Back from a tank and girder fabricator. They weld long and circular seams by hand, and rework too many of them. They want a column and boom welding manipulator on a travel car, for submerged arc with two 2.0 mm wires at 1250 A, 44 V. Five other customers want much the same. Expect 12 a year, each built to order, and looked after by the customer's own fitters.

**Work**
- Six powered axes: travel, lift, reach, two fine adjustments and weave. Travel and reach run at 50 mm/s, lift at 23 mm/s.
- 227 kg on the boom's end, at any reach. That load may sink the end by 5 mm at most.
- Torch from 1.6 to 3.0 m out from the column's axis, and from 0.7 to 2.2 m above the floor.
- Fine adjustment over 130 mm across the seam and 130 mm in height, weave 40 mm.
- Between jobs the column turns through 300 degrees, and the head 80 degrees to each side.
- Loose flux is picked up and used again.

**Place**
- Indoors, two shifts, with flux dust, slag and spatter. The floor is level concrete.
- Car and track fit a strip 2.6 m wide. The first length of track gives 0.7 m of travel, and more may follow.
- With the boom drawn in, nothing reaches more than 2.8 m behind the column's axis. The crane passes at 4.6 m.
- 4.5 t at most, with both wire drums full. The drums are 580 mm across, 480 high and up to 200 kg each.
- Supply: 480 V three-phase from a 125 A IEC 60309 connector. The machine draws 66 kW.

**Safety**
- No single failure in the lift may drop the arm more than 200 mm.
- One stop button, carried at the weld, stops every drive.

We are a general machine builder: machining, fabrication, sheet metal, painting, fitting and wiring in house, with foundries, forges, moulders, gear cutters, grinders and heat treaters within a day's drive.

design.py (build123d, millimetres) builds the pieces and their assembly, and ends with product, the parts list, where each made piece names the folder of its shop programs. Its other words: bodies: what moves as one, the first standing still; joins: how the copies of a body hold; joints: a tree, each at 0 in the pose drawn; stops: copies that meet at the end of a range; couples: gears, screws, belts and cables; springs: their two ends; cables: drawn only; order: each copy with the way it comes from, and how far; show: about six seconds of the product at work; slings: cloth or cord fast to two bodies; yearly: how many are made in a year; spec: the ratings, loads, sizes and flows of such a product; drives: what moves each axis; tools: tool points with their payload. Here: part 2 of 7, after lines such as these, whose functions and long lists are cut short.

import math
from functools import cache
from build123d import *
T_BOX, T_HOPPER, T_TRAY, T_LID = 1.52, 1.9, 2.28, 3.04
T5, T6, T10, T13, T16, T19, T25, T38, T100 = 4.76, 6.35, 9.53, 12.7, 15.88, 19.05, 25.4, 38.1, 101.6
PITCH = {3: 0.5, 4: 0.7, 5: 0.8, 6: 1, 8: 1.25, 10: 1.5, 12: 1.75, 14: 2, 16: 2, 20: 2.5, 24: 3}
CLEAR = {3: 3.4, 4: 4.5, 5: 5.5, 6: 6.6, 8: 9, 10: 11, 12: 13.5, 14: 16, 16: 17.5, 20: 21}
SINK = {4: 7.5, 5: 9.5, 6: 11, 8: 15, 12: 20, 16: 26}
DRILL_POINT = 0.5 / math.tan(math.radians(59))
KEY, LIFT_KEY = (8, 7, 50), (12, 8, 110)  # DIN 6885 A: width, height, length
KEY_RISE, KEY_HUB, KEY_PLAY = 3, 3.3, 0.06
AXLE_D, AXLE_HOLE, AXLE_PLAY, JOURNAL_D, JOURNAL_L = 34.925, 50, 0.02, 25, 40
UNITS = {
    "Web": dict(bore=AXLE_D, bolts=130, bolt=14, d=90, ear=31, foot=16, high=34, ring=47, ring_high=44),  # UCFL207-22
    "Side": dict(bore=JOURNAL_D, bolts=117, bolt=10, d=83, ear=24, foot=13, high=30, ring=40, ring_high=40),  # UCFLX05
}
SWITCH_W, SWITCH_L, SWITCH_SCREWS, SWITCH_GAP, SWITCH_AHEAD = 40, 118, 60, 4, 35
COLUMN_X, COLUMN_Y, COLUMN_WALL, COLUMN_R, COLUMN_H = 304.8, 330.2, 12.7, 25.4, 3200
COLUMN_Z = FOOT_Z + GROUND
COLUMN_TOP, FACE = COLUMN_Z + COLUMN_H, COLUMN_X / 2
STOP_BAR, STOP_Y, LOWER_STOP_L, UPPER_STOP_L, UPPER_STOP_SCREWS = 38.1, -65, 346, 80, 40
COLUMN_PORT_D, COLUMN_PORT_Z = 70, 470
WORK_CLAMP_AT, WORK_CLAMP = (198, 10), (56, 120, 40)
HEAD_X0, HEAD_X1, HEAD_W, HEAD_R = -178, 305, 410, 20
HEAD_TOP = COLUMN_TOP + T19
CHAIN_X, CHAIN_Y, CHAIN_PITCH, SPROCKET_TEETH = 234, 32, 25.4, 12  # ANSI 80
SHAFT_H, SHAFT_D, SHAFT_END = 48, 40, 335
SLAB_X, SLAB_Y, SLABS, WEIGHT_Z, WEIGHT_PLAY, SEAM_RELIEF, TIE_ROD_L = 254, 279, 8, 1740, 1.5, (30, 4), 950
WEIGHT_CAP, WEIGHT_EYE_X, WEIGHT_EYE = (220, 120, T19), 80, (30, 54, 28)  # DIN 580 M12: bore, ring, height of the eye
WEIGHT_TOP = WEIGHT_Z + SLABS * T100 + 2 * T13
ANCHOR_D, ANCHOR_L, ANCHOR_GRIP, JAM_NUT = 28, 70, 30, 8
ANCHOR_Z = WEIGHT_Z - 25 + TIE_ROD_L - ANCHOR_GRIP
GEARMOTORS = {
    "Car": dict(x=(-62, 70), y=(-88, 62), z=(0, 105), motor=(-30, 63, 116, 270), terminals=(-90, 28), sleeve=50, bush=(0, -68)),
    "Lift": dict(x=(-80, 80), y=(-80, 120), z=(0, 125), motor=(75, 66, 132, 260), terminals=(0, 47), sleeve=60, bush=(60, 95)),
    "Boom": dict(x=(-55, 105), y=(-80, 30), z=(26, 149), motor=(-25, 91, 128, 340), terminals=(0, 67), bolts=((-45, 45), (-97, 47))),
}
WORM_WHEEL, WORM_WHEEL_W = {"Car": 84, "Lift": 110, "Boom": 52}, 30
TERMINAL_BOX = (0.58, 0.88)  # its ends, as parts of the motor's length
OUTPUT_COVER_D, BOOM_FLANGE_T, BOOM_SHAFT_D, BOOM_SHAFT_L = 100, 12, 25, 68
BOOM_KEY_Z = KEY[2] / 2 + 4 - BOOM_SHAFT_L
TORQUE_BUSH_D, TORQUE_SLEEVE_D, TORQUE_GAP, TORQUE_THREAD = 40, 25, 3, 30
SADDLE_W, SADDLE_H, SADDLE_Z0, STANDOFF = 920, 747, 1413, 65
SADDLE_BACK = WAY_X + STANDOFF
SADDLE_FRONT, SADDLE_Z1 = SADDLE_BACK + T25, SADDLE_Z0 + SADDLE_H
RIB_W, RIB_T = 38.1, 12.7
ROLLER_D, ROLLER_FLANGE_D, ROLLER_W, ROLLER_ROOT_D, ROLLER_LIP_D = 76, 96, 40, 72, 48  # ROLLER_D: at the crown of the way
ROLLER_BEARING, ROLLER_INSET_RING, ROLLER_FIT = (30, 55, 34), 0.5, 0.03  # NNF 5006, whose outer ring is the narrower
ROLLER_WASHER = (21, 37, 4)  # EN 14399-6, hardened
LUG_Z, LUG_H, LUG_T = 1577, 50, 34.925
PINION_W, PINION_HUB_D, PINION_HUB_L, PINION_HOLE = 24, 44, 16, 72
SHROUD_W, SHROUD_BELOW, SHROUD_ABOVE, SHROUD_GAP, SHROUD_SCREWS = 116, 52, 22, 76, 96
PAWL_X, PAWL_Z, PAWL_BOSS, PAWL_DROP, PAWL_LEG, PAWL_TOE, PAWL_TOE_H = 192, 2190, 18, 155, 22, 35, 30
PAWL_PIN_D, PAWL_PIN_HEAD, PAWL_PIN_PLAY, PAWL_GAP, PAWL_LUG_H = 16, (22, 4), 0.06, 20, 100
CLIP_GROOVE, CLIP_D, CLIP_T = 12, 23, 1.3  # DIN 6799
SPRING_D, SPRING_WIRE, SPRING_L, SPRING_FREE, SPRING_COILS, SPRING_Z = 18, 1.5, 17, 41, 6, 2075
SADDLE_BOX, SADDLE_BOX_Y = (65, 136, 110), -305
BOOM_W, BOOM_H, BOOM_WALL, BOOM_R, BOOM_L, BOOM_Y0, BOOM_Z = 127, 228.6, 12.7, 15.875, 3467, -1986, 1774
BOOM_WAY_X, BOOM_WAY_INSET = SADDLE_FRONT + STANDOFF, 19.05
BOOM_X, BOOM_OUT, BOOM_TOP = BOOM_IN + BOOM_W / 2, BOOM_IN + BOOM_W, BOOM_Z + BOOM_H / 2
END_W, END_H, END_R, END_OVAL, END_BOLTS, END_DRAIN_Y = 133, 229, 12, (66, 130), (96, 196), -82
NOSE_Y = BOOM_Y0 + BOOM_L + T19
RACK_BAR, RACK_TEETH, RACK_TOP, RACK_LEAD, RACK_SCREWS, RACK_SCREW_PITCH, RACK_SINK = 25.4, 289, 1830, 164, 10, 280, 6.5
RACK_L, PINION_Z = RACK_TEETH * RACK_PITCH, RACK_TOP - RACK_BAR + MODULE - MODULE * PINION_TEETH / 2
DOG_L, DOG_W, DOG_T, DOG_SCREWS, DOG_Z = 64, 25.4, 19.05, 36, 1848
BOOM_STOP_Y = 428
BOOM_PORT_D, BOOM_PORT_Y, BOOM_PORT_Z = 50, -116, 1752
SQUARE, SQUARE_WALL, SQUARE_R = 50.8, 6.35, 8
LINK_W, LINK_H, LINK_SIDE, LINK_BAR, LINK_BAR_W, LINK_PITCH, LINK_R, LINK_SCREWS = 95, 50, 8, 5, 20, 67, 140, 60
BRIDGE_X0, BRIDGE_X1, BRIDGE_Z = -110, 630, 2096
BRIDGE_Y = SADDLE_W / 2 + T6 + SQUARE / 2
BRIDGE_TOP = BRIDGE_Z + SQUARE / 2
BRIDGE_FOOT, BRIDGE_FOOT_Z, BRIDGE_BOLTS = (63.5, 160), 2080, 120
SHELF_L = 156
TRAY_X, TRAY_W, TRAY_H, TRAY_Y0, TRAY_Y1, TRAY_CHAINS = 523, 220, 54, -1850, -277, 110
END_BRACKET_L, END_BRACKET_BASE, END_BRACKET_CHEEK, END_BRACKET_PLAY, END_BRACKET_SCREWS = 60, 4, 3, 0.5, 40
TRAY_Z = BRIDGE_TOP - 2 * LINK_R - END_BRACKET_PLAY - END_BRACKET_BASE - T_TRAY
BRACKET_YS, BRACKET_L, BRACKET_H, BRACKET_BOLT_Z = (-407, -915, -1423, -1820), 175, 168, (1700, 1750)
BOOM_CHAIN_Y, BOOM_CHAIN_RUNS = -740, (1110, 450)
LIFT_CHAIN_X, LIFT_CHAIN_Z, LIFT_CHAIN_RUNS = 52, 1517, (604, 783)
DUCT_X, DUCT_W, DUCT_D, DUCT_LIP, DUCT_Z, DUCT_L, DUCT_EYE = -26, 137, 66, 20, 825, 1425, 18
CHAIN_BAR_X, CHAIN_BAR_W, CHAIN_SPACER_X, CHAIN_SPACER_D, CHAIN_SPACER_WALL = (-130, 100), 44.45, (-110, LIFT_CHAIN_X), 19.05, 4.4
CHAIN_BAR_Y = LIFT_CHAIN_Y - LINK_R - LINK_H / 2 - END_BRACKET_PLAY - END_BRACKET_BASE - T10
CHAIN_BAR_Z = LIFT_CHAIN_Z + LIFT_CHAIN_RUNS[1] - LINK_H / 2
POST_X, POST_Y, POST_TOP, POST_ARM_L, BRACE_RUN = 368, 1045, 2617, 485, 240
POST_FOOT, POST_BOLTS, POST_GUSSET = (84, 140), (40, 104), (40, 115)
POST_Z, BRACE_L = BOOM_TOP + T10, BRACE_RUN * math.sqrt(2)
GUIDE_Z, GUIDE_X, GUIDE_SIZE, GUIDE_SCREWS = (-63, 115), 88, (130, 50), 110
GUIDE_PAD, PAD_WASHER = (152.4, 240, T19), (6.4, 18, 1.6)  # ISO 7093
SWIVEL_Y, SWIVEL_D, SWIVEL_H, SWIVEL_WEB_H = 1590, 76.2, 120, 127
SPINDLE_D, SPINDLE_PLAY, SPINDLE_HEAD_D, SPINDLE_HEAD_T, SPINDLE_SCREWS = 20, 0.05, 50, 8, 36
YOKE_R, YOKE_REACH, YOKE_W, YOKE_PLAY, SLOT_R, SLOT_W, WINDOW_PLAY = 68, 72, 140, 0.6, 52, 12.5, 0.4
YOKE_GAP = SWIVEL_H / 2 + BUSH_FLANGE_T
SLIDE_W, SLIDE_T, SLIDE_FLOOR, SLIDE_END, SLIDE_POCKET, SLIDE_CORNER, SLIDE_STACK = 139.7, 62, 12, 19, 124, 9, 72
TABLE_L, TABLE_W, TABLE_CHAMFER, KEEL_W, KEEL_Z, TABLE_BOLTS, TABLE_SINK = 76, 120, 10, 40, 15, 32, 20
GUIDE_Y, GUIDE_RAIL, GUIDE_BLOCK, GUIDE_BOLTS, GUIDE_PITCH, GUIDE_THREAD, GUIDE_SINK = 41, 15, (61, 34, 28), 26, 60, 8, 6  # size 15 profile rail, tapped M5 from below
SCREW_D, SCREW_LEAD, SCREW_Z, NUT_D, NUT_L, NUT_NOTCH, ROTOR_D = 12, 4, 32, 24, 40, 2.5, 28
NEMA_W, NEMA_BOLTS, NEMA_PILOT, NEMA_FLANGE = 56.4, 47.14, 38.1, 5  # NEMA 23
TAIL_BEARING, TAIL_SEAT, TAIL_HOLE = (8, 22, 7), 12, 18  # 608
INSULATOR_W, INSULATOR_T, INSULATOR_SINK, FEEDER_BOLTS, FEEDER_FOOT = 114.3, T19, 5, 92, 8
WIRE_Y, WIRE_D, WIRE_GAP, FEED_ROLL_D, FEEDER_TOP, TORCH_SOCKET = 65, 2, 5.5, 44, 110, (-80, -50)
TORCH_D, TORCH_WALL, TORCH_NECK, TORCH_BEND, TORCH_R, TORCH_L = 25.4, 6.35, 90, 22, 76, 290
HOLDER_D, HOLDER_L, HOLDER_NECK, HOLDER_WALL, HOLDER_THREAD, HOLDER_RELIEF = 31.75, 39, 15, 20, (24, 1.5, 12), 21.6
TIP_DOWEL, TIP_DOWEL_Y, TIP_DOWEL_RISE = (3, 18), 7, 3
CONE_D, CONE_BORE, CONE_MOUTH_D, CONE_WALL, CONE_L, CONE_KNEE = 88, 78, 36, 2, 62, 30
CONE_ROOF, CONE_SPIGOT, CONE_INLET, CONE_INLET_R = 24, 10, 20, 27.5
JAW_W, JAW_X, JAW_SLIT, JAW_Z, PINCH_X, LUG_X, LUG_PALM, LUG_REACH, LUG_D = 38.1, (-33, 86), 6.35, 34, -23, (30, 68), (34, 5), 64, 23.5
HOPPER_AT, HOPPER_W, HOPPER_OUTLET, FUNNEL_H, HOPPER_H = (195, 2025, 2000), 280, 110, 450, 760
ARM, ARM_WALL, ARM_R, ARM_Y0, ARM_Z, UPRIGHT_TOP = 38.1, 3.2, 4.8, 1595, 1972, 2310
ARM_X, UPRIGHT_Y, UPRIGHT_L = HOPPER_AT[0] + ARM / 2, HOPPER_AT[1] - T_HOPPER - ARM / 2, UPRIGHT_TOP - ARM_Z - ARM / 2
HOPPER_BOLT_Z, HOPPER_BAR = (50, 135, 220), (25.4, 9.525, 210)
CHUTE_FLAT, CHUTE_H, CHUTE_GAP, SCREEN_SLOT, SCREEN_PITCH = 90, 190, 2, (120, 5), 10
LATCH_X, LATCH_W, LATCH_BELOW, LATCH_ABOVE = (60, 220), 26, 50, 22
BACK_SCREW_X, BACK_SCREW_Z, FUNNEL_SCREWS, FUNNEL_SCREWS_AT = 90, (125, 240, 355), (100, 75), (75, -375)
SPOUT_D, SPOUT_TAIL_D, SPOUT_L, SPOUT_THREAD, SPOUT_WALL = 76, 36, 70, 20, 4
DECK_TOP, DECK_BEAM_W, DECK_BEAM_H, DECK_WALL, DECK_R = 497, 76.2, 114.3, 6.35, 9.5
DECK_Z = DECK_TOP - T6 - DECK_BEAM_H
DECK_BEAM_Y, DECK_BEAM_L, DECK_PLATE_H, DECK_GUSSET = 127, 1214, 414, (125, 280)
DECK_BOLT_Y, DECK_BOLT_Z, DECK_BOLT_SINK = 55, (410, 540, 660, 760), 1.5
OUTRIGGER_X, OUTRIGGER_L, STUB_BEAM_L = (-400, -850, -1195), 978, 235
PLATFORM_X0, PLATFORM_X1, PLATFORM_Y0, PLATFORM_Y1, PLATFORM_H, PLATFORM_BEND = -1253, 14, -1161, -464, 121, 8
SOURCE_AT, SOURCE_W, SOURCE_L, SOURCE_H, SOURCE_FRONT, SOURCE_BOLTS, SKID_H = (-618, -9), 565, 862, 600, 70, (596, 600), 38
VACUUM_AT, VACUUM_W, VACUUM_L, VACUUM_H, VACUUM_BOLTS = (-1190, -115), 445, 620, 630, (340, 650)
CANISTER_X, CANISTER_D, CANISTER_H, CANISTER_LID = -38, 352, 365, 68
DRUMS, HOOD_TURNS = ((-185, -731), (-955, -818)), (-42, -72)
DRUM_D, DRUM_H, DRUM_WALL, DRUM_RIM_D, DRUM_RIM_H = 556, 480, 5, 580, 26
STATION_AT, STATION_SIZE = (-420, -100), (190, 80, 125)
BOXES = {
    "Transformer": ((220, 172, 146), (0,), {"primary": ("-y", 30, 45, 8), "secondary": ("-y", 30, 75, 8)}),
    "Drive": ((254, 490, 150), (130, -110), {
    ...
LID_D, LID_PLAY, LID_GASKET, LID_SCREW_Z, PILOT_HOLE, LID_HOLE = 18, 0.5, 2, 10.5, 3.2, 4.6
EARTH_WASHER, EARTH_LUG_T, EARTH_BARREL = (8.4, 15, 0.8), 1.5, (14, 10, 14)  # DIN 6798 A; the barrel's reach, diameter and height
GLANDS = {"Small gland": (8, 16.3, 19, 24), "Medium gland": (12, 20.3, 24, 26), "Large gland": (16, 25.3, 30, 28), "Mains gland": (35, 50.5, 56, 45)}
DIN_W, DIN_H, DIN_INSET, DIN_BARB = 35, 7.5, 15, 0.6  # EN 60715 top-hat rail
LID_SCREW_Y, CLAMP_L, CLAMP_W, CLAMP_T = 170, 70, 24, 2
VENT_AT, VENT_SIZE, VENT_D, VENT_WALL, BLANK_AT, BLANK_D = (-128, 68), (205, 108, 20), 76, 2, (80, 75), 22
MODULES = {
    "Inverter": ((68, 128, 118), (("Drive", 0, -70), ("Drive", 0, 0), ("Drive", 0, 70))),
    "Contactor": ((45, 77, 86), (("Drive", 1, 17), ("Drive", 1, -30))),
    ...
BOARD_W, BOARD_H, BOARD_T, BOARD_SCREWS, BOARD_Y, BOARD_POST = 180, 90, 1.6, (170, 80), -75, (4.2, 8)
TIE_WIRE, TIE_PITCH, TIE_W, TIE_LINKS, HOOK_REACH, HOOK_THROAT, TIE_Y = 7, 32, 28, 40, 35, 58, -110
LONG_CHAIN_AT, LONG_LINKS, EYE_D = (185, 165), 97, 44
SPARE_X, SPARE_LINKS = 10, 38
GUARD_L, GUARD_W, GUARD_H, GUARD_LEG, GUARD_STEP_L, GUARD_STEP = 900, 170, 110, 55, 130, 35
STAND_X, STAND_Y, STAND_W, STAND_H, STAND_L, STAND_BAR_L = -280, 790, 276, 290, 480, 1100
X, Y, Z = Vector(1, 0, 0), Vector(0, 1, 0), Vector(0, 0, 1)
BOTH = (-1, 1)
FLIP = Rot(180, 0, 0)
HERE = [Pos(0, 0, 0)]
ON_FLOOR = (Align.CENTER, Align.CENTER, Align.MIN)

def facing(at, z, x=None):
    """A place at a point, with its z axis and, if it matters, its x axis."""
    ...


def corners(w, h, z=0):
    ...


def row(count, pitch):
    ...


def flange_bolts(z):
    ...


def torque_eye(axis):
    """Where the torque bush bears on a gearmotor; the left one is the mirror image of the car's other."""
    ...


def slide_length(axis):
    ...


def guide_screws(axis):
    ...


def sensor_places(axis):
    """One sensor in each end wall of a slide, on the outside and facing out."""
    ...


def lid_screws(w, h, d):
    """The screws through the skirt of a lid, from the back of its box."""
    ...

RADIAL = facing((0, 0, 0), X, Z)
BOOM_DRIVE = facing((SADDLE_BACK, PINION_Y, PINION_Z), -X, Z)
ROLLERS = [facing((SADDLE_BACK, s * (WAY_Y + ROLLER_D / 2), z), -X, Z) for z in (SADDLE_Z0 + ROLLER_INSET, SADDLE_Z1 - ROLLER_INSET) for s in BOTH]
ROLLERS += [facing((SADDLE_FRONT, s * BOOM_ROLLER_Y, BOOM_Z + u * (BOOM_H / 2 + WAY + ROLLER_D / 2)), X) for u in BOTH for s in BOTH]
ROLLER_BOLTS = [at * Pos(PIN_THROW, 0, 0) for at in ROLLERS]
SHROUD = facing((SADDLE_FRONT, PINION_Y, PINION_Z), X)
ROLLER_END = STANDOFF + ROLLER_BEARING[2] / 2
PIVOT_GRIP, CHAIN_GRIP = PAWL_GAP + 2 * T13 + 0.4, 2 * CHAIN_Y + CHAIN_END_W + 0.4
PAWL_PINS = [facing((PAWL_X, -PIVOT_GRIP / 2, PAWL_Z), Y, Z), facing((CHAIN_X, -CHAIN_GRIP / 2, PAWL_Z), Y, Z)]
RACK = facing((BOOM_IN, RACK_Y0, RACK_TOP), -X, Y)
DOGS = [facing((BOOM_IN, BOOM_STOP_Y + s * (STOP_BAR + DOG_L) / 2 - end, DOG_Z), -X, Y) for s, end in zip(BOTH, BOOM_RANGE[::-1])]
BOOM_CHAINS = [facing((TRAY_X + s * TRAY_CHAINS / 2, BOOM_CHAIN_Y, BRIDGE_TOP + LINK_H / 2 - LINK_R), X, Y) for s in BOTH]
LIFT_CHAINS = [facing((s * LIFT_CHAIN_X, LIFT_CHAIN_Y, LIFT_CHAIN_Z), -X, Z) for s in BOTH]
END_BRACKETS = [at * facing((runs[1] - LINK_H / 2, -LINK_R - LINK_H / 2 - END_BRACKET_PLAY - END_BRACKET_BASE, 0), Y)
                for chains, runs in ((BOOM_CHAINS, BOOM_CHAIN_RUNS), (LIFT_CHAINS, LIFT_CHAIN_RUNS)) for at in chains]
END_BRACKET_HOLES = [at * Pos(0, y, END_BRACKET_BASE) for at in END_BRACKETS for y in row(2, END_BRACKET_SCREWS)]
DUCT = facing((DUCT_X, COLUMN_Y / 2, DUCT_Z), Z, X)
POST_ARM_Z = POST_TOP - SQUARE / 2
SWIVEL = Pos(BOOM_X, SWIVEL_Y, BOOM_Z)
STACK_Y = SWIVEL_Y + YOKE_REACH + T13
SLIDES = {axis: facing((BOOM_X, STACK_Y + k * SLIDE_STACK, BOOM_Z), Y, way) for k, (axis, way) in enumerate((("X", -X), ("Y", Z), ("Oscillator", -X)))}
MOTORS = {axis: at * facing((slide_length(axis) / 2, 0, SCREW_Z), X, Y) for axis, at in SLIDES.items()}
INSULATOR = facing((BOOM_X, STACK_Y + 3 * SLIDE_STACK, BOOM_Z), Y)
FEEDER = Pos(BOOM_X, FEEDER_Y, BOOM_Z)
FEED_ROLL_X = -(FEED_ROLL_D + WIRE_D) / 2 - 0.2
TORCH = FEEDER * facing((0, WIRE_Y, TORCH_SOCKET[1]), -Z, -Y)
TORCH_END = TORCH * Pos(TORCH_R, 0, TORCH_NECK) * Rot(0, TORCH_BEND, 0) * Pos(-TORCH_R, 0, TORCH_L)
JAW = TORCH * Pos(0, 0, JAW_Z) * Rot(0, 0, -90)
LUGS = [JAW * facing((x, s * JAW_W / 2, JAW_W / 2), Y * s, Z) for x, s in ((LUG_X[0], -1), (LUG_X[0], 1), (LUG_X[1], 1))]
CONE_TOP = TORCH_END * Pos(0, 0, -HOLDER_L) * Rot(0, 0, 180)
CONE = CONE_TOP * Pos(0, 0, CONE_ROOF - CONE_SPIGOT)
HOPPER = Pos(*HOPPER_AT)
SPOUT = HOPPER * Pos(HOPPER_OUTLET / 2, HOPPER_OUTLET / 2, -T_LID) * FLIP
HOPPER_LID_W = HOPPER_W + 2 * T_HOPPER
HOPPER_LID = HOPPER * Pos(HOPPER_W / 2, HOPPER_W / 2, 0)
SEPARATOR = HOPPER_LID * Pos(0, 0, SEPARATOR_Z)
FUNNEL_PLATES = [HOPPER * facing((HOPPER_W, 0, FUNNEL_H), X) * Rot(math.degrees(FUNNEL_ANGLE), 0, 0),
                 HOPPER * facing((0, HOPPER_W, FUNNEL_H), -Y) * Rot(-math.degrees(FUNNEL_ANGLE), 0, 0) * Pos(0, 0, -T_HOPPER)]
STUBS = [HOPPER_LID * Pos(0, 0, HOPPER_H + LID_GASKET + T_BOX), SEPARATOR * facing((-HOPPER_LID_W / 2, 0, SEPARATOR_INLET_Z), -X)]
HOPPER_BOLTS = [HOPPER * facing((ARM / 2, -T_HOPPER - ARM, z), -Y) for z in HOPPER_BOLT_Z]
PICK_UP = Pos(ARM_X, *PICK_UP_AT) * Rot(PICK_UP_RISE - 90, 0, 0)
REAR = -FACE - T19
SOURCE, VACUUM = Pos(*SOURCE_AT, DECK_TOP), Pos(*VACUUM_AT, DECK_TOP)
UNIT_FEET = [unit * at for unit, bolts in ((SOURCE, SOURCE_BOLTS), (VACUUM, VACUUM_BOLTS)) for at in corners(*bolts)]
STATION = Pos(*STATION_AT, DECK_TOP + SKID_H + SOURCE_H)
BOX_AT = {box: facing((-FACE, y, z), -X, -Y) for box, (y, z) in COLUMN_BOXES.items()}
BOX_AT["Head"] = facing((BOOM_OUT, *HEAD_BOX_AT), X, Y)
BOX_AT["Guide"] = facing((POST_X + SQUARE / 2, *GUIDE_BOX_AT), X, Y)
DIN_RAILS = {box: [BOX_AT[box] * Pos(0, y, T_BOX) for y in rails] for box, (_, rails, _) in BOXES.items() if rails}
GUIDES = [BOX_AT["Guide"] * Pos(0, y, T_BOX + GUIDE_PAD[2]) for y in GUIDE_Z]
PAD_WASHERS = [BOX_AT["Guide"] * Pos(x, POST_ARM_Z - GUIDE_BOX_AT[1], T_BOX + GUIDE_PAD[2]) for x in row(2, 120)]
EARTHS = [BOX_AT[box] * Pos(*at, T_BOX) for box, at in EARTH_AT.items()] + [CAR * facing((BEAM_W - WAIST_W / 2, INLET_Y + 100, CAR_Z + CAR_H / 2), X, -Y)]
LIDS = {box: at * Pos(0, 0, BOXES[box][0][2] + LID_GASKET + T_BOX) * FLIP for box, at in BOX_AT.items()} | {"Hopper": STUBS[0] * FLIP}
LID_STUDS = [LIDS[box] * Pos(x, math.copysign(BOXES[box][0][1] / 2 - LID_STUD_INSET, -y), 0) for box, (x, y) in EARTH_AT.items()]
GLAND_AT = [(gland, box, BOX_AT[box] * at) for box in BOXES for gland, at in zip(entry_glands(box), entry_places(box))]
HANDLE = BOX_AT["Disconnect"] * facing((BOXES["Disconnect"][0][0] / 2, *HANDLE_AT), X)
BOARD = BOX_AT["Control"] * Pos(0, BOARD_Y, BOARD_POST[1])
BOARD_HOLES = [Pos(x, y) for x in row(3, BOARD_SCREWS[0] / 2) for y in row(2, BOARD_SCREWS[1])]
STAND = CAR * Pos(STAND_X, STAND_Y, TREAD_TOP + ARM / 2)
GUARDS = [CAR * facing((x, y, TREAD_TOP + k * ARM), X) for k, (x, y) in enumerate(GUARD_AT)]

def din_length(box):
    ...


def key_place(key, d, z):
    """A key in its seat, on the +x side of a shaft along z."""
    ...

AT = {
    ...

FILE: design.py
    "Tie rod": [Pos(0, s * CHAIN_Y, WEIGHT_Z - 25 + TIE_ROD_L) for s in BOTH],
    "Weight cap": [Pos(0, 0, WEIGHT_TOP)],
    "Weight eye": [Pos(s * WEIGHT_EYE_X, 0, WEIGHT_TOP + WEIGHT_CAP[2]) for s in BOTH],
    "Tie nut": [at for s in BOTH for at in (Pos(0, s * CHAIN_Y, WEIGHT_Z) * FLIP, Pos(0, s * CHAIN_Y, WEIGHT_TOP + WEIGHT_CAP[2]))],
    "Jam nut": [Pos(0, s * CHAIN_Y, ANCHOR_Z - JAM_NUT) for s in BOTH],
    "Chain anchor": [Pos(0, s * CHAIN_Y, ANCHOR_Z) for s in BOTH],
    "Saddle plate": [facing((SADDLE_BACK, 0, SADDLE_Z0), X)],
    "Saddle rib": [facing((SADDLE_BACK - RIB_W / 2, s * (SADDLE_W - RIB_T) / 2, SADDLE_Z0), Z) for s in BOTH],
    "Stop lug": [Pos(SADDLE_BACK - LUG_T / 2, STOP_Y, LUG_Z)],
    "Boom stop": [Pos(SADDLE_FRONT + STOP_BAR / 2, BOOM_STOP_Y, DOG_Z - DOG_W / 2)],
    "Pawl lug": [facing((PAWL_X, y, PAWL_Z), -Y) for y in (-PAWL_GAP / 2, PAWL_GAP / 2 + T13)],
    "Pawl": [facing((PAWL_X, T19 / 2, PAWL_Z), -Y)],
    "Pivot pin": PAWL_PINS[:1],
    "Chain pin": PAWL_PINS[1:],
    "Pin clip": [at * Pos(0, 0, grip) for at, grip in zip(PAWL_PINS, (PIVOT_GRIP, CHAIN_GRIP))],
    "Chain end": [facing((CHAIN_X, s * CHAIN_Y, PAWL_Z), Y, Z) for s in BOTH],
    "Pawl spring": [facing((SADDLE_BACK, 0, SPRING_Z), X)],
    "Roller pin": ROLLERS,
    "Roller": [at * Pos(0, 0, STANDOFF - ROLLER_W / 2) for at in ROLLERS],
    "Roller bearing": [at * Pos(0, 0, ROLLER_END - ROLLER_BEARING[2]) for at in ROLLERS],
    "Roller washer": [at * Pos(0, 0, ROLLER_END) for at in ROLLER_BOLTS],
    "Roller bolt": [at * Pos(0, 0, ROLLER_END + ROLLER_WASHER[2]) for at in ROLLER_BOLTS],
    "Pinion shroud": [SHROUD],
    "Shroud screw": [SHROUD * Pos(x, 0, T38) for x in row(2, SHROUD_SCREWS)],
    "Boom gearmotor": [BOOM_DRIVE],
    "Boom output": [BOOM_DRIVE],
    "Boom motor bolt": [BOOM_DRIVE * at for at in flange_bolts(BOOM_FLANGE_T)],
    "Pinion": [BOOM_DRIVE * Pos(0, 0, -BOOM_SHAFT_L)],
    "Pinion key": [BOOM_DRIVE * key_place(KEY, BOOM_SHAFT_D, BOOM_KEY_Z)],
    "Pinion set screw": [BOOM_DRIVE * Pos(BOOM_SHAFT_D / 2 + KEY_RISE + 6, 0, PINION_W + PINION_HUB_L / 2 - BOOM_SHAFT_L) * RADIAL],
    "Saddle box": [facing((SADDLE_BACK, SADDLE_BOX_Y, SADDLE_Z0), -X, -Y)],
    "Saddle box screw": [facing((SADDLE_BACK - 4, SADDLE_BOX_Y + y, SADDLE_Z0 + 13), -X) for y in (-50, 0)],
    "Bridge foot": [facing((SADDLE_BACK - RIB_W / 2, SADDLE_W / 2, BRIDGE_FOOT_Z), Y)],
    "Bridge bolt": [facing((SADDLE_BACK - RIB_W / 2, SADDLE_W / 2 + T6, BRIDGE_FOOT_Z + z), Y) for z in row(2, BRIDGE_BOLTS)],
    "Bridge": [facing((BRIDGE_X0, BRIDGE_Y, BRIDGE_Z), X)],
    "Shelf": [Pos(TRAY_X, BRIDGE_Y - (SQUARE + SHELF_L) / 2, BRIDGE_TOP - T10)],
    "Boom cable chain": BOOM_CHAINS,
    "Lift cable chain": LIFT_CHAINS,
    "Cable chain screw": [at * facing((runs[0] - 25, LINK_R - LINK_H / 2 + LINK_BAR, z), Y) for chains, runs in ((BOOM_CHAINS, BOOM_CHAIN_RUNS), (LIFT_CHAINS, LIFT_CHAIN_RUNS)) for at in chains for z in row(2, LINK_SCREWS)],
    "End bracket": END_BRACKETS,
    "End bracket screw": END_BRACKET_HOLES,
    "End bracket nut": [at * Pos(0, 0, -END_BRACKET_BASE - T_TRAY) * FLIP for at in END_BRACKET_HOLES[:4]],
    "Chain bar": [facing((0, CHAIN_BAR_Y, CHAIN_BAR_Z), Y)],
    "Chain spacer": [facing((x, COLUMN_Y / 2, CHAIN_BAR_Z), Y) for x in CHAIN_SPACER_X],
    "Chain bar screw": [facing((x, CHAIN_BAR_Y + T10, CHAIN_BAR_Z), Y) for x in CHAIN_SPACER_X],
    "Duct": [DUCT],
    "Duct screw": [DUCT * facing((s * (DUCT_W + DUCT_LIP + 4) / 2, T_BOX, DUCT_L / 2 + z), Y) for s in BOTH for z in row(3, 650)],
    "Boom": [facing((BOOM_X, BOOM_Y0, BOOM_Z), Y)],
    "Boom way": [facing((BOOM_WAY_X, BOOM_Y0, BOOM_Z + s * BOOM_H / 2), Z * s, Y) for s in BOTH],
    "End plate": [facing((BOOM_X, y, BOOM_Z), -Y) for y in (BOOM_Y0, NOSE_Y)],
    "Tail bolt": [facing((BOOM_X + x, BOOM_Y0 - T19, BOOM_Z + z), -Y) for x in row(2, END_BOLTS[0]) for z in (0, END_BOLTS[1] / 2)],
    "Rack": [RACK],
    "Rack screw": [RACK * Pos(RACK_L / 2 + x, 9, RACK_BAR - RACK_SINK) for x in row(RACK_SCREWS, RACK_SCREW_PITCH)],
    "Dog": DOGS,
    "Dog screw": [at * Pos(x, 0, DOG_T) for at in DOGS for x in row(2, DOG_SCREWS)],
    "Boom plug": [facing((BOOM_OUT, BOOM_PORT_Y, BOOM_PORT_Z), X)],
    "Bracket leg": [facing((BOOM_OUT + T6 / 2, y, TRAY_Z - BRACKET_H), Z) for y in BRACKET_YS],
    "Bracket arm": [facing((BOOM_OUT + T6, y, TRAY_Z - SQUARE / 2), X) for y in BRACKET_YS],
    "Bracket bolt": [facing((BOOM_OUT + T6, y, z), X) for y in BRACKET_YS for z in BRACKET_BOLT_Z],
    "Tray": [facing((TRAY_X, TRAY_Y1, TRAY_Z), -Y)],
    "Tray screw": [Pos(TRAY_X, y, TRAY_Z + T_TRAY) for y in BRACKET_YS],
    "Post foot": [Pos(POST_X, POST_Y, BOOM_TOP)],
    "Post bolt": [Pos(POST_X, POST_Y, POST_Z) * at for at in corners(*POST_BOLTS)],
    "Post": [facing((POST_X, POST_Y, POST_Z), Z, Y)],
    "Post arm": [facing((POST_X, POST_Y - POST_ARM_L, POST_ARM_Z), Y, Z)],
    "Post brace": [facing((POST_X, POST_Y - SQUARE / 2, POST_TOP - SQUARE - BRACE_RUN), (Z - Y).normalized(), (Z + Y).normalized())],
    "Post gusset": [facing((POST_X - s * T6 / 2, POST_Y + s * SQUARE / 2, POST_Z), X * s, Y * s) for s in BOTH],
    "Guide pad": [BOX_AT["Guide"] * Pos(0, sum(GUIDE_Z) / 2, T_BOX)],
    "Wire guide": GUIDES,
    "Wire guide screw": [at * Pos(x, 0, 3) for at in GUIDES for x in row(2, GUIDE_SCREWS)],
    "Swivel plate": [facing((BOOM_X, NOSE_Y, BOOM_Z), Y)],
    "Swivel bolt": [facing((BOOM_X + s * END_BOLTS[0] / 2, NOSE_Y + T13, BOOM_Z + z), Y) for s in BOTH for z in row(3, END_BOLTS[1] / 2)],
    "Swivel web": [facing((BOOM_X, NOSE_Y + T13, BOOM_Z + YOKE_GAP - SWIVEL_WEB_H / 2), Y)],
    "Swivel housing": [SWIVEL * Pos(0, 0, -SWIVEL_H / 2)],
    "Swivel bush": [SWIVEL * Pos(0, 0, SWIVEL_H / 2), SWIVEL * FLIP * Pos(0, 0, SWIVEL_H / 2)],
    "Swivel clamp": [SWIVEL * Pos(0, -SLOT_R, YOKE_GAP + T16)],
    "Upper yoke arm": [SWIVEL * Pos(0, 0, YOKE_GAP)],
    "Lower yoke arm": [SWIVEL * Pos(0, 0, -YOKE_GAP - YOKE_PLAY - T16)],
    "Yoke plate": [facing((BOOM_X, STACK_Y, BOOM_Z), -Y)],
    "Spindle": [SWIVEL * Pos(0, 0, YOKE_GAP + T16)],
    "Spindle screw": [SWIVEL * Pos(x, 0, YOKE_GAP + T16 + SPINDLE_HEAD_T) for x in row(2, SPINDLE_SCREWS)],
    "Slide body": [SLIDES["X"], SLIDES["Y"]],
    "Oscillator body": [SLIDES["Oscillator"]],
    "Slide rail": [SLIDES[axis] * Pos(0, s * GUIDE_Y, SLIDE_FLOOR) for axis in "XY" for s in BOTH],
    "Oscillator rail": [SLIDES["Oscillator"] * Pos(0, s * GUIDE_Y, SLIDE_FLOOR) for s in BOTH],
    "Slide block": [SLIDES[axis] * Pos(0, s * GUIDE_Y, SLIDE_FLOOR) for axis in "XY" for s in BOTH],
    "Oscillator block": [SLIDES["Oscillator"] * Pos(0, s * GUIDE_Y, SLIDE_FLOOR) for s in BOTH],
    "Guide rail screw": [at * Pos(x, s * GUIDE_Y, GUIDE_SINK) * FLIP for axis, at in SLIDES.items() for s in BOTH for x in guide_screws(axis)],
    "Slide sensor": [at * sensor for axis, at in SLIDES.items() for sensor in sensor_places(axis)],
    "Slide bellows": [SLIDES[axis] * Rot(0, 0, turn) for axis in "XY" for turn in (0, 180)],
    "Oscillator bellows": [SLIDES["Oscillator"] * Rot(0, 0, turn) for turn in (0, 180)],
    "Table": list(SLIDES.values()),
    "Table screw": [at * Pos(0, s * GUIDE_Y, SLIDE_STACK - TABLE_SINK) * hole for at in SLIDES.values() for s in BOTH for hole in corners(GUIDE_BOLTS, GUIDE_BOLTS)],
    "Stack screw": [at * hole for at in SLIDES.values() for hole in corners(TABLE_BOLTS, TABLE_BOLTS, SLIDE_FLOOR)] + [INSULATOR * hole for hole in corners(TABLE_BOLTS, TABLE_BOLTS, INSULATOR_T - INSULATOR_SINK)],
    "Nut set screw": [at * Pos(0, 0, SCREW_Z + NUT_D / 2 - NUT_NOTCH + 20) for at in SLIDES.values()],
    "Motor screw": [at * hole for at in MOTORS.values() for hole in corners(NEMA_BOLTS, NEMA_BOLTS, NEMA_FLANGE)],
    "Tail bearing": [at * Pos(0, 0, TAIL_SEAT - TAIL_BEARING[2] - slide_length(axis)) for axis, at in MOTORS.items()],
    **{f"{axis} {part}": [at] for axis, at in MOTORS.items() for part in ("motor", "screw")},
    **{f"{axis} nut": [at * Pos(0, 0, -slide_length(axis) / 2)] for axis, at in MOTORS.items()},
    "Insulator": [INSULATOR],
    "Feeder": [FEEDER],
    "Feed roll": [FEEDER * facing((FEED_ROLL_X, WIRE_Y, 0), Y)],
    "Feeder screw": [INSULATOR * at for at in corners(FEEDER_BOLTS, FEEDER_BOLTS, INSULATOR_T + FEEDER_FOOT)],
    "Torch tube": [TORCH],
    "Torch set screw": [FEEDER * facing((0, WIRE_Y + TORCH_D / 2 + 8, sum(TORCH_SOCKET) / 2), Y)],
    "Current clamp": [JAW],
    "Pinch screw": [JAW * facing((PINCH_X, JAW_W / 2, JAW_W / 2), Y)],
    "Cable lug": LUGS,
    "Lug screw": [at * Pos(0, 0, LUG_PALM[1]) for at in LUGS],
    "Tip holder": [TORCH_END],
    "Tip dowel": [TORCH_END * Pos(0, TIP_DOWEL_Y, TIP_DOWEL_RISE - TIP_DOWEL[1])],
    "Outer liner": [TORCH],
    "Inner liner": [TORCH],
    "Contact tip": [TORCH_END],
    "Union nut": [TORCH_END],
    "Cone insulator": [CONE_TOP],
    "Insulator set screw": [CONE_TOP * facing((-HOLDER_D / 2 - 20, 0, (CONE_ROOF - CONE_SPIGOT) / 2), -X)],
    "Flux cone": [CONE],
    "Cone set screw": [CONE * facing((-CONE_BORE / 2 - 5, 0, CONE_SPIGOT / 2), -X)],
    "Hopper arm": [facing((ARM_X, ARM_Y0, ARM_Z + ARM / 2), Y, -Z)],
    "Hopper upright": [facing((ARM_X, UPRIGHT_Y, ARM_Z + ARM / 2), Z, Y)],
    "Upright plug": [Pos(ARM_X, UPRIGHT_Y, UPRIGHT_TOP), facing((ARM_X, ARM_Y0, ARM_Z + ARM / 2), -Y)],

    "Hopper back": [HOPPER * facing((0, 0, 0), -Y)],
    "Hopper side": [HOPPER * facing((-T_HOPPER, 0, 0), X)],
    "Separator floor": [SEPARATOR * Pos(0, 0, -T_LID)],
    "Hopper panel": [SEPARATOR],
    "Inlet panel": [SEPARATOR * Rot(0, 0, 180)],
    "Chute": [SEPARATOR],
    "Slag screen": [SEPARATOR * Pos(0, 0, CHUTE_H)],
    "Dump valve": [SEPARATOR * Pos(0, 0, T_HOPPER)],
    "Hopper latch": [HOPPER * facing((x, -T_HOPPER, FUNNEL_H), -Y) for x in LATCH_X],
    "Hopper screw": [HOPPER * facing((BACK_SCREW_X, -T_HOPPER, z), -Y) for z in BACK_SCREW_Z]
    + [face * Pos(*FUNNEL_SCREWS_AT) * at * turn for face, turn in ((FUNNEL_PLATES[0] * Pos(0, 0, T_HOPPER), HERE[0]), (FUNNEL_PLATES[1], FLIP)) for at in corners(*FUNNEL_SCREWS)],
    "Funnel plate": FUNNEL_PLATES,
    "Hopper floor": [HOPPER * Pos(HOPPER_OUTLET / 2, HOPPER_OUTLET / 2, -T_LID)],
    "Hopper bar": [HOPPER * Pos(ARM / 2, HOPPER_BAR[1] / 2, HOPPER_BOLT_Z[1] - HOPPER_BAR[2] / 2)],
    "Hopper bolt": HOPPER_BOLTS,
    "Crush sleeve": [at * Pos(0, 0, -ARM) for at in HOPPER_BOLTS],
    "Spout": [SPOUT],
    "Flux valve": [SPOUT * Pos(0, 0, SPOUT_L)],
    "Hose stub": STUBS,
    "Hose cuff": STUBS,
    "Pick-up nozzle": [PICK_UP],
    "Deck mount": [facing((REAR, 0, DECK_Z), X)],
    "Deck bolt": [facing((REAR + DECK_BOLT_SINK, s * DECK_BOLT_Y, z), -X) for s in BOTH for z in DECK_BOLT_Z],
    "Port gland": [facing((REAR, 0, COLUMN_PORT_Z), -X)],
    "Work clamp": [Pos(*WORK_CLAMP_AT, COLUMN_Z)],
    "Deck beam": [facing((REAR - DECK_BEAM_L, s * DECK_BEAM_Y, DECK_Z + DECK_BEAM_H / 2), X) for s in BOTH],
    "Deck gusset": [facing((REAR, s * DECK_BEAM_Y - T13 / 2, DECK_Z + DECK_BEAM_H), Y, -X) for s in BOTH],
    "Outrigger": [facing((x, -DECK_BEAM_Y - DECK_BEAM_W / 2, DECK_Z + DECK_BEAM_H / 2), -Y) for x in OUTRIGGER_X],
    "Stub beam": [facing((x, DECK_BEAM_Y + DECK_BEAM_W / 2, DECK_Z + DECK_BEAM_H / 2), Y) for x in OUTRIGGER_X[:2]],
    "Deck floor": [Pos(0, 0, DECK_TOP - T6)],
    "Platform": [Pos((PLATFORM_X0 + PLATFORM_X1) / 2, PLATFORM_Y1, DECK_TOP) * FLIP],
    "Power source": [SOURCE],
    "Power source front": [SOURCE * Pos(0, SOURCE_L / 2 - SOURCE_FRONT, SKID_H)],
    "Vacuum unit": [VACUUM],
    "Canister": [VACUUM * Pos(CANISTER_X, 0, SKID_H + VACUUM_H)],
    "Unit bolt": [at * Pos(0, 0, 4) for at in UNIT_FEET],
    "Unit nut": [at * Pos(0, 0, -T6) * FLIP for at in UNIT_FEET],
    "Wire drum": [Pos(x, y, DECK_TOP) for x, y in DRUMS],
    "Drum hoop": [Pos(x, y, DECK_TOP + z) for x, y in DRUMS for z in (0, DRUM_H - DRUM_RIM_H)],
    "Wire coil": [Pos(x, y, DECK_TOP + DRUM_WALL) for x, y in DRUMS],
    "Drum hood": [Pos(x, y, DECK_TOP + DRUM_H) * Rot(0, 0, turn) for (x, y), turn in zip(DRUMS, HOOD_TURNS)],
    "Button station": [STATION],
    "Stop button": [STATION * Pos(60, 0, STATION_SIZE[2])],
    **{f"{box} box": [at] for box, at in BOX_AT.items()},
    **{f"{box} lid": [at] for box, at in LIDS.items()},
    **{f"{box} gasket": [at * Pos(0, 0, T_BOX)] for box, at in LIDS.items()},
    "Switch handle": [HANDLE],
    "Lid stud": LID_STUDS,
    "Lid lug": [at * Pos(0, 0, T_BOX) for at in LID_STUDS],
    "Lid nut": [at * Pos(0, 0, T_BOX + EARTH_LUG_T) for at in LID_STUDS],
    "Earth washer": EARTHS,
    "Earth lug": [at * Pos(0, 0, EARTH_WASHER[2]) for at in EARTHS],
    "Earth screw": [at * Pos(0, 0, EARTH_WASHER[2] + EARTH_LUG_T) for at in EARTHS],
    **{f"{box} rail": places for box, places in DIN_RAILS.items()},
    "Box screw": [at * Pos(s * (din_length(box) / 2 - 9), 0, 1) for box, places in DIN_RAILS.items() for at in places for s in BOTH],
    "Pad washer": PAD_WASHERS,
    "Guide box screw": [at * Pos(0, 0, PAD_WASHER[2]) for at in PAD_WASHERS],
    "Door clamp": [BOX_AT["Drive"] * at for at in lid_screws(*BOXES["Drive"][0])[:2]],
    "Vent hood": [BOX_AT["Drive"] * facing((BOXES["Drive"][0][0] / 2, *VENT_AT), X)],
    "Box plug": [BOX_AT["Drive"] * facing((-BOXES["Drive"][0][0] / 2, *BLANK_AT), -X)],
    "Lid screw": [at * screw * Pos(0, 0, CLAMP_T * (box == "Drive" and screw.position.X < 0)) for box, at in BOX_AT.items() for screw in lid_screws(*BOXES[box][0])]
    + [HOPPER_LID * screw for screw in lid_screws(HOPPER_LID_W, HOPPER_LID_W, HOPPER_H)],
    **{name: [at for gland, _, at in GLAND_AT if gland == name] for name in GLANDS},
    "Gland nut": [at * Pos(0, 0, -T_BOX) * FLIP for gland, _, at in GLAND_AT if gland == "Mains gland"],
    **{name: [DIN_RAILS[box][rail] * Pos(x, 0, DIN_H) for box, rail, x in places] for name, (_, places) in MODULES.items()},
    "Interlock board": [BOARD],
    "Board post": [BOARD * at * Pos(0, 0, -BOARD_POST[1]) for at in BOARD_HOLES],
    "Board screw": [BOARD * at * Pos(0, 0, BOARD_T) for at in BOARD_HOLES],
    "Transport chain": [Pos(HEAD_X1 + 2 - HOOK_REACH, TIE_Y, HEAD_TOP)],
    "Long chain": [Pos(*LONG_CHAIN_AT, COLUMN_TOP)],
    "Spare chain": [facing((SPARE_X, -HEAD_W / 2, COLUMN_TOP + T19 / 2), -Y)],
    "Spare chain screw": [facing((SPARE_X, -HEAD_W / 2 - 28, COLUMN_TOP + T19 / 2), -Y)],
    "Guard": [at * Pos(0, 0, z) for at in GUARDS for z in (-GUARD_L / 2 + T_TRAY, GUARD_STEP_L / 2 + T_TRAY)],
    "Guard end": [at * Pos(0, 0, z) for at in GUARDS for z in (-GUARD_L / 2, -GUARD_STEP_L / 2 - T_TRAY, GUARD_STEP_L / 2, GUARD_L / 2 - T_TRAY)],
    "Guard step": [at * Pos(0, 0, -GUARD_STEP_L / 2) for at in GUARDS],
    "Stand runner": [STAND * facing((s * (STAND_W - ARM) / 2, -ARM / 2, 0), Y) for s in BOTH],
    "Stand leg": [STAND * Pos(s * (STAND_W - ARM) / 2, 0, ARM / 2) for s in BOTH],
    "Stand top": [STAND * facing((-STAND_W / 2, 0, STAND_H - ARM), X)],
    "Stand bar": [STAND * facing((-STAND_W / 2 - 100, STAND_L, 0), X)],
}
for race in ("Head bearing", "Roller bearing", "Tail bearing"):
    AT[f"{race} ring"] = AT[race]

# Screws: standard, thread, length; those in wheels, shafts, slides and rollers go in with thread locker
SCREWS = {
    "Rail screw": ("WOOD", 6, 50),
    "Cross tie screw": ("WOOD", 6, 50),
    "Cap screw": ("ISO7380", 8, 20),
    "Wheel set screw": ("ISO4026", 8, 12),
    "Bearing set screw": ("ISO4026", 8, 8),
    "Web bearing bolt": ("ISO4762", UNITS["Web"]["bolt"], 35),
    "Side bearing bolt": ("ISO4762", 10, 25),
    "Torque bolt": ("ISO4762", 16, 50),
    "Switch screw": ("ISO4762", 5, 45),
    "Inlet screw": ("ISO4762", 6, 16),
    "Outer race bolt": ("ISO4762", 16, 45),
    "Inner race bolt": ("ISO4762", 16, 50),
    "Lock screw": ("ISO4017", 20, 150),
    "Upper stop screw": ("ISO4762", 12, 50),
    "Head screw": ("ISO4762", 6, 30),
    "Cheek screw": ("ISO4762", 10, 40),
    "Hatch screw": ("ISO7380", 6, 12),
    "Roller bolt": ("ISO4017", 20, 110),  # class 10.9
    "Shroud screw": ("ISO10642", 6, 50),
    "Boom motor bolt": ("ISO4762", 8, 30),
    "Pinion set screw": ("ISO4026", 6, 6),
    "Saddle box screw": ("ISO4762", 6, 16),
    "Bridge bolt": ("ISO4762", 10, 20),
    "Cable chain screw": ("ISO7380", 6, 12),
    "End bracket screw": ("ISO10642", 6, 14),
    "Chain bar screw": ("ISO10642", 10, 80),
    "Duct screw": ("ISO7380", 6, 12),
    "Rack screw": ("ISO4762", 6, 30),
    "Dog screw": ("ISO10642", 8, 30),
    "Tail bolt": ("ISO4762", 12, 16),
    "Bracket bolt": ("ISO4017", 10, 20),
    "Tray screw": ("ISO7380", 6, 10),
    "Post bolt": ("ISO4762", 10, 25),
    "Wire guide screw": ("ISO4762", 5, 14),
    "Swivel bolt": ("ISO4762", 12, 30),
    "Swivel clamp": ("DIN6921", 12, 35),
    "Spindle screw": ("ISO4762", 6, 20),
    "Guide rail screw": ("ISO4762", 5, 12),
    "Table screw": ("ISO4762", 4, 16),
    "Stack screw": ("ISO10642", 6, 25),
    "Nut set screw": ("ISO4026", 6, 20),
    "Motor screw": ("ISO4762", 5, 14),
    "Feeder screw": ("ISO4762", 8, 25),
    "Pinch screw": ("ISO4762", 8, 35),
    "Lug screw": ("ISO4017", 12, 20),
    "Torch set screw": ("ISO4026", 8, 8),
    "Insulator set screw": ("ISO4026", 6, 20),
    "Cone set screw": ("ISO4026", 5, 5),
    "Hopper bolt": ("ISO4017", 8, 50),
    "Hopper screw": ("TAPPING", 4.2, 9.5),
    "Deck bolt": ("ISO10642", 12, 30),
    "Unit bolt": ("ISO4762", 10, 25),
    "Earth screw": ("ISO4762", 8, 12),
    "Box screw": ("ISO4762", 6, 12),
    "Guide box screw": ("ISO7380", 6, 30),
    "Lid screw": ("TAPPING", 4.2, 9.5),
    "Board screw": ("ISO7045", 3, 6),
    "Spare chain screw": ("ISO4762", 8, 40),
}


# ---------------------------------------------------------------- features

CUT = Mode.SUBTRACT


def block(x, y, z, mode=Mode.ADD):
    """A box between the limits x, y and z."""
    with Locations((sum(x) / 2, sum(y) / 2, sum(z) / 2)):
        Box(abs(x[1] - x[0]), abs(y[1] - y[0]), abs(z[1] - z[0]), mode=mode)


def rounds(places, d, z0, z1, mode=Mode.ADD):
    """A cylinder from z0 to z1 at each place."""
    with Locations(*[at * Pos(0, 0, z0) for at in places]):
        Cylinder(d / 2, z1 - z0, align=ON_FLOOR, mode=mode)


def holes(places, d, z0, z1):
    rounds(places, d, z0, z1, CUT)


def half(w):
    return -w / 2, w / 2


def outline(points, plane=Plane.XY):
    with BuildSketch(plane) as sketch:
        Polygon(*points, align=None)
    return sketch.sketch


def turned(points, mode=Mode.ADD):
    """Revolves a section of (diameter, z) points about z."""
    revolve(outline([(d / 2, z) for d, z in points], Plane.XZ), Axis.Z, mode=mode)


def sleeve(bore, d, z0, z1, edge=0.5):
    """The section of a ring with its edges broken."""
    e = 2 * edge
    return [(bore, z0 + edge), (bore + e, z0), (d - e, z0), (d, z0 + edge), (d, z1 - edge), (d - e, z1), (bore + e, z1), (bore, z1 - edge)]


def tube(w, h, wall, r, length, start=0, end=0):
    """Rectangular tube along z; a mitre of 45 rises toward +x."""
    with BuildSketch(Plane.XY.offset(-w * bool(start))) as section:
        RectangleRounded(w, h, r)
        RectangleRounded(w - 2 * wall, h - 2 * wall, r - wall, mode=CUT)
    extrude(section.sketch, length + w * (bool(start) + bool(end)))
    for z, mitre, keep in ((0, start, Keep.TOP), (length, end, Keep.BOTTOM)):
        if mitre:
            split(bisect_by=Plane((0, 0, z), z_dir=(-math.tan(math.radians(mitre)), 0, 1)), keep=keep)


def bent(skin, t, r, plane=Plane.XY):
    """The section of a bent sheet: one skin by its corners, the metal to its left, inside radius r."""
    points = [Vector(p) for p in skin]
    normals = [Z.cross(b - a).normalized() for a, b in zip(points, points[1:])]
    pairs = list(zip(normals[:1] + normals, normals + normals[-1:]))
    other = [p + (m + n) * t / (1 + m.dot(n)) for p, (m, n) in zip(points, pairs)]
    with BuildSketch(plane) as section:
        Polygon(*[(p.X, p.Y) for p in points + other[::-1]], align=None)
        for p, q, (m, n) in list(zip(points, other, pairs))[1:-1]:
            outer, inner = (p, q) if m.cross(n).Z > 0 else (q, p)
            fillet(section.vertices().sort_by_distance(outer)[0], r + t)
            fillet(section.vertices().sort_by_distance(inner)[0], r)
    return section.sketch


def seen_from(piece, other):
    """The places of another piece's copies, in the coordinates of the first copy of this piece."""
    return [AT[piece][0].inverse() * at for at in AT[other]]


def clearance(piece, screw, sink=0, places=None):
    """Clearance holes for a set of screws, countersunk or counterbored for their heads from sink above the seat."""
    standard, d, length = SCREWS[screw]
    places = places or seen_from(piece, screw)
    holes(places, CLEAR.get(d, LID_HOLE), -length, 0)
    if standard in ("ISO10642", "WOOD"):
        mouth = (2.24 if standard == "ISO10642" else 2) * d + 0.05 + 2 * sink
        with Locations(*[at * Pos(0, 0, sink) for at in places]):
            Cone(CLEAR[d] / 2, mouth / 2, (mouth - CLEAR[d]) / 2, align=(Align.CENTER, Align.CENTER, Align.MAX), mode=CUT)
    elif sink:
        holes(places, SINK[d], 0, sink)


def tapped(piece, screw, past=15, above=0, places=None):
    """Tapped holes right through a wall, for a set of screws."""
    _, d, length = SCREWS[screw]
    holes(places or seen_from(piece, screw), d, -length - past, above)


def drilled(places, d, depth):
    """Blind holes that end in the point of the drill."""
    holes(places, d, -depth, 0)
    with Locations(*[at * Pos(0, 0, -depth) * FLIP for at in places]):
        Cone(d / 2, 0, d * DRILL_POINT, align=ON_FLOOR, mode=CUT)


def blind_tapped(piece, screw, places=None):
    """Blind holes for a set of screws, tapped 1.5 pitches past the tip and drilled three pitches deeper."""
    _, d, length = SCREWS[screw]
    places, depth = places or seen_from(piece, screw), length + max(2, math.ceil(1.5 * PITCH[d]))
    holes(places, d, -depth, 0)
    drilled(places, round(d - PITCH[d], 1), depth + 3 * PITCH[d])


def key_seat(key, d, z):
    """A seat for a parallel key, on the +x side of a shaft along z."""
    w, high, length = key
    with BuildSketch(Plane.YZ.offset(d / 2 + KEY_RISE - high)) as seat:
        with Locations((0, z)):
            SlotOverall(length, w, rotation=90)
    extrude(seat.sketch, high, mode=CUT)


def keyway(key, bore, z0, z1):
    block((0, bore / 2 + KEY_HUB), half(key[0] + KEY_PLAY), (z0, z1), CUT)


def hexagon(across, z0, z1, mode=Mode.ADD):
    with BuildSketch(Plane.XY.offset(z0)) as sketch:
        RegularPolygon(across / 2, 6, major_radius=False)
    extrude(sketch.sketch, z1 - z0, mode=mode)


# ---------------------------------------------------------------- standard parts

CAP_HEAD = {4: (7, 3), 5: (8.5, 4), 6: (10, 5), 8: (13, 6), 10: (16, 8), 12: (18, 10), 14: (21, 12), 16: (24, 14)}
HEX_HEAD = {8: (13, 5.3), 10: (16, 6.4), 12: (18, 7.5), 20: (30, 12.5)}
LOCK_NUT = {6: (10, 5.2, 7), 10: (16, 8.4, 11.4), 16: (24, 14.8, 19.6)}
ROUND_HEAD = {3: (5.6, 2.4, 2), 4.2: (8, 3.5, 2.5), 6: (10.5, 3.3, 4), 8: (14, 4.4, 5)}


@cache
def make_screw(standard, d, length):
    with BuildPart() as screw:
        point = (0.8 * d, 0.2 * d) if standard in ("WOOD", "TAPPING") else (0.5, d - 1)
        turned([(0, -length), (point[1], -length), (d, point[0] - length), (d, 0), (0, 0)])
        if standard == "ISO4762":
            head, key = CAP_HEAD[d]
            turned([(0, 0), (head, 0), (head, 0.9 * d), (head - 0.2 * d, d), (0, d)])
            hexagon(key, 0.45 * d, d, CUT)
        elif standard == "ISO4017":
            hexagon(HEX_HEAD[d][0], 0, HEX_HEAD[d][1])
        elif standard == "DIN6921":
            turned([(0, 0), (26, 0), (26, 1.8), (18, 4), (0, 4)])
            hexagon(16, 0, 11.5)
        elif standard in ("ISO10642", "WOOD"):
            head = (2.24 if standard == "ISO10642" else 2) * d
            turned([(0, (d - head) / 2), (d, (d - head) / 2), (head, 0), (0, 0)])
            hexagon(0.64 * d, -0.42 * d, 0, CUT)
        elif standard == "ISO4026":
            hexagon(d / 2, -0.45 * min(d, length), 0, CUT)
        elif standard != "ROD":
            head, high, key = ROUND_HEAD[d]
            turned([(0, 0), (head, 0), (head, 0.25 * high), (0.85 * head, 0.65 * high), (0.55 * head, high), (0, high)])
            hexagon(key, 0.35 * high, high, CUT)
    return screw.part


def make_lock_nut(d):
    across, high, collar = LOCK_NUT[d]
    with BuildPart() as nut:
        hexagon(across, 0, high)
        turned([(0, high), (0.94 * across, high), (0.8 * across, collar), (0, collar)])
        holes(HERE, d, 0, collar)
    return nut.part


def make_nut(d, high):
    with BuildPart() as nut:
        hexagon(LOCK_NUT[d][0], 0, high)
        holes(HERE, d, 0, high)
    return nut.part


def make_ring(bore, d, length):
    with BuildPart() as ring:
        turned([(bore, 0), (d, 0), (d, length), (bore, length)])
    return ring.part


def make_bearing(size, outer, inset=0):
    """One ring of a rolling bearing."""
    bore, d, width = size
    with BuildPart() as ring:
        race = bore + 0.32 * (d - bore)
        turned(sleeve(race + 0.3, d, inset, width - inset, 0.3) if outer else sleeve(bore, race, 0, width, 0.3))
        play, path = 0.05 * outer, bore + 0.6 * (d - bore) + 0.3 * outer
        turned([(race - 1, width / 4 - play), (path, width / 4 - play), (path, 3 * width / 4 + play), (race - 1, 3 * width / 4 + play)], CUT if outer else Mode.ADD)
    return ring.part


def make_key(size):
    w, high, length = size
    with BuildPart() as key:
        with BuildSketch():
            SlotOverall(length, w)
        extrude(amount=high)
    return key.part


def make_clip():
    with BuildPart() as clip:
        rounds(HERE, CLIP_D, 0, CLIP_T)
        holes(HERE, CLIP_GROOVE, 0, CLIP_T)
        block((0, CLIP_D), half(0.86 * CLIP_GROOVE), (0, CLIP_T), CUT)
    return clip.part


def make_limit_switch():
    """Inductive, in the case of a limit switch; it senses at its +x end."""
    with BuildPart() as switch:
        Box(SWITCH_L, SWITCH_W, SWITCH_W, align=ON_FLOOR)
        chamfer(switch.edges().filter_by(Axis.X).group_by(Axis.Z)[-1], 4)
        block((SWITCH_L / 2 - SWITCH_W, SWITCH_L / 2 - SWITCH_W + 2), half(SWITCH_W), (SWITCH_W - 2, SWITCH_W), CUT)
        clearance("Limit switch", "Switch screw", sink=6)
    return switch.part


def make_gearmotor(axis):
    """Worm box with its brake motor, fan cowl and terminal box."""
    box = GEARMOTORS[axis]
    (y, z, d, length), (turn, proud) = box["motor"], box["terminals"]
    motor = facing((box["x"][1], y, z), X, Y)
    middle = sum(box["z"]) / 2
    with BuildPart() as unit:
        block(box["x"], box["y"], box["z"])
        fillet(unit.edges().filter_by(Axis.Z), 8)
        rounds(HERE, OUTPUT_COVER_D, box["z"][1], box["z"][1] + 4)
        rounds([motor], d - 4, 0, 16)
        rounds([motor], d - 22, 0, length / 2)
        rounds([motor], d, length / 2, length)
        fillet(unit.edges().filter_by(GeomType.CIRCLE).sort_by(Axis.X)[-1], 22)
        with Locations(motor * Rot(0, 0, turn)):
            block(half(84), (0, d / 2 + proud), (TERMINAL_BOX[0] * length, TERMINAL_BOX[1] * length))
            block(half(64), (0, d / 2 + 0.6 * proud), (0.26 * length, 0.51 * length))
        if axis == "Boom":
            xs, ys = box["bolts"]
            block((xs[0] - 11, xs[1] + 11), (ys[0] - 11, ys[1] + 11), (0, BOOM_FLANGE_T))
            rounds(HERE, PINION_HOLE - 0.1, -4, box["z"][0])
            clearance("Boom gearmotor", "Boom motor bolt")
            holes(HERE, BOOM_SHAFT_D + 0.4, -4, box["z"][1] - 6)
        else:
            holes([torque_eye(axis)], SCREWS["Torque bolt"][1], 0, TORQUE_THREAD)
            holes(HERE, box["sleeve"] + 0.4, 0, box["z"][1] + 4)
        holes(HERE, WORM_WHEEL[axis] + 1, middle - WORM_WHEEL_W / 2 - 0.3, middle + WORM_WHEEL_W / 2 + 0.3)
        with Locations(*[motor * Rot(0, 0, 18 * k) * Pos(d / 2 - 9, 0, 16) for k in range(20)]):
            Box(10, 3, length / 2 - 16, align=ON_FLOOR)
    return unit.part


def make_left_gearmotor():
    right = make_gearmotor("Car")
    with BuildPart() as unit:
        mirror(right, Plane.XZ)
    return unit.part


def make_torque_bush():
    """Rubber between a pressed-in shell and the sleeve that the bolt clamps."""
    with BuildPart() as bush:
        turned(sleeve(TORQUE_SLEEVE_D - 2, TORQUE_BUSH_D, TORQUE_GAP, TORQUE_GAP + T19))
        rounds(HERE, TORQUE_SLEEVE_D, 0, T19 + 2 * TORQUE_GAP)
        holes(HERE, SCREWS["Torque bolt"][1] + 0.2, 0, T19 + 2 * TORQUE_GAP)
    return bush.part


def make_gearmotor_output(axis):
    """The worm wheel, on a hollow shaft or, for the boom, a solid one."""
    z0, z1 = GEARMOTORS[axis]["z"]
    with BuildPart() as output:
        rounds(HERE, WORM_WHEEL[axis], (z0 + z1 - WORM_WHEEL_W) / 2, (z0 + z1 + WORM_WHEEL_W) / 2)
        if axis == "Boom":
            rounds(HERE, BOOM_SHAFT_D - AXLE_PLAY, -BOOM_SHAFT_L, z1 - 7)
            key_seat(KEY, BOOM_SHAFT_D, BOOM_KEY_Z)
        else:
            key, bore = (KEY, AXLE_D + 2 * AXLE_PLAY) if axis == "Car" else (LIFT_KEY, SHAFT_D + AXLE_PLAY)
            rounds(HERE, GEARMOTORS[axis]["sleeve"], z0 + 1, z1 + 4)
            holes(HERE, bore, z0, z1 + 4)
            keyway(key, bore, z0, z1 + 4)
    return output.part
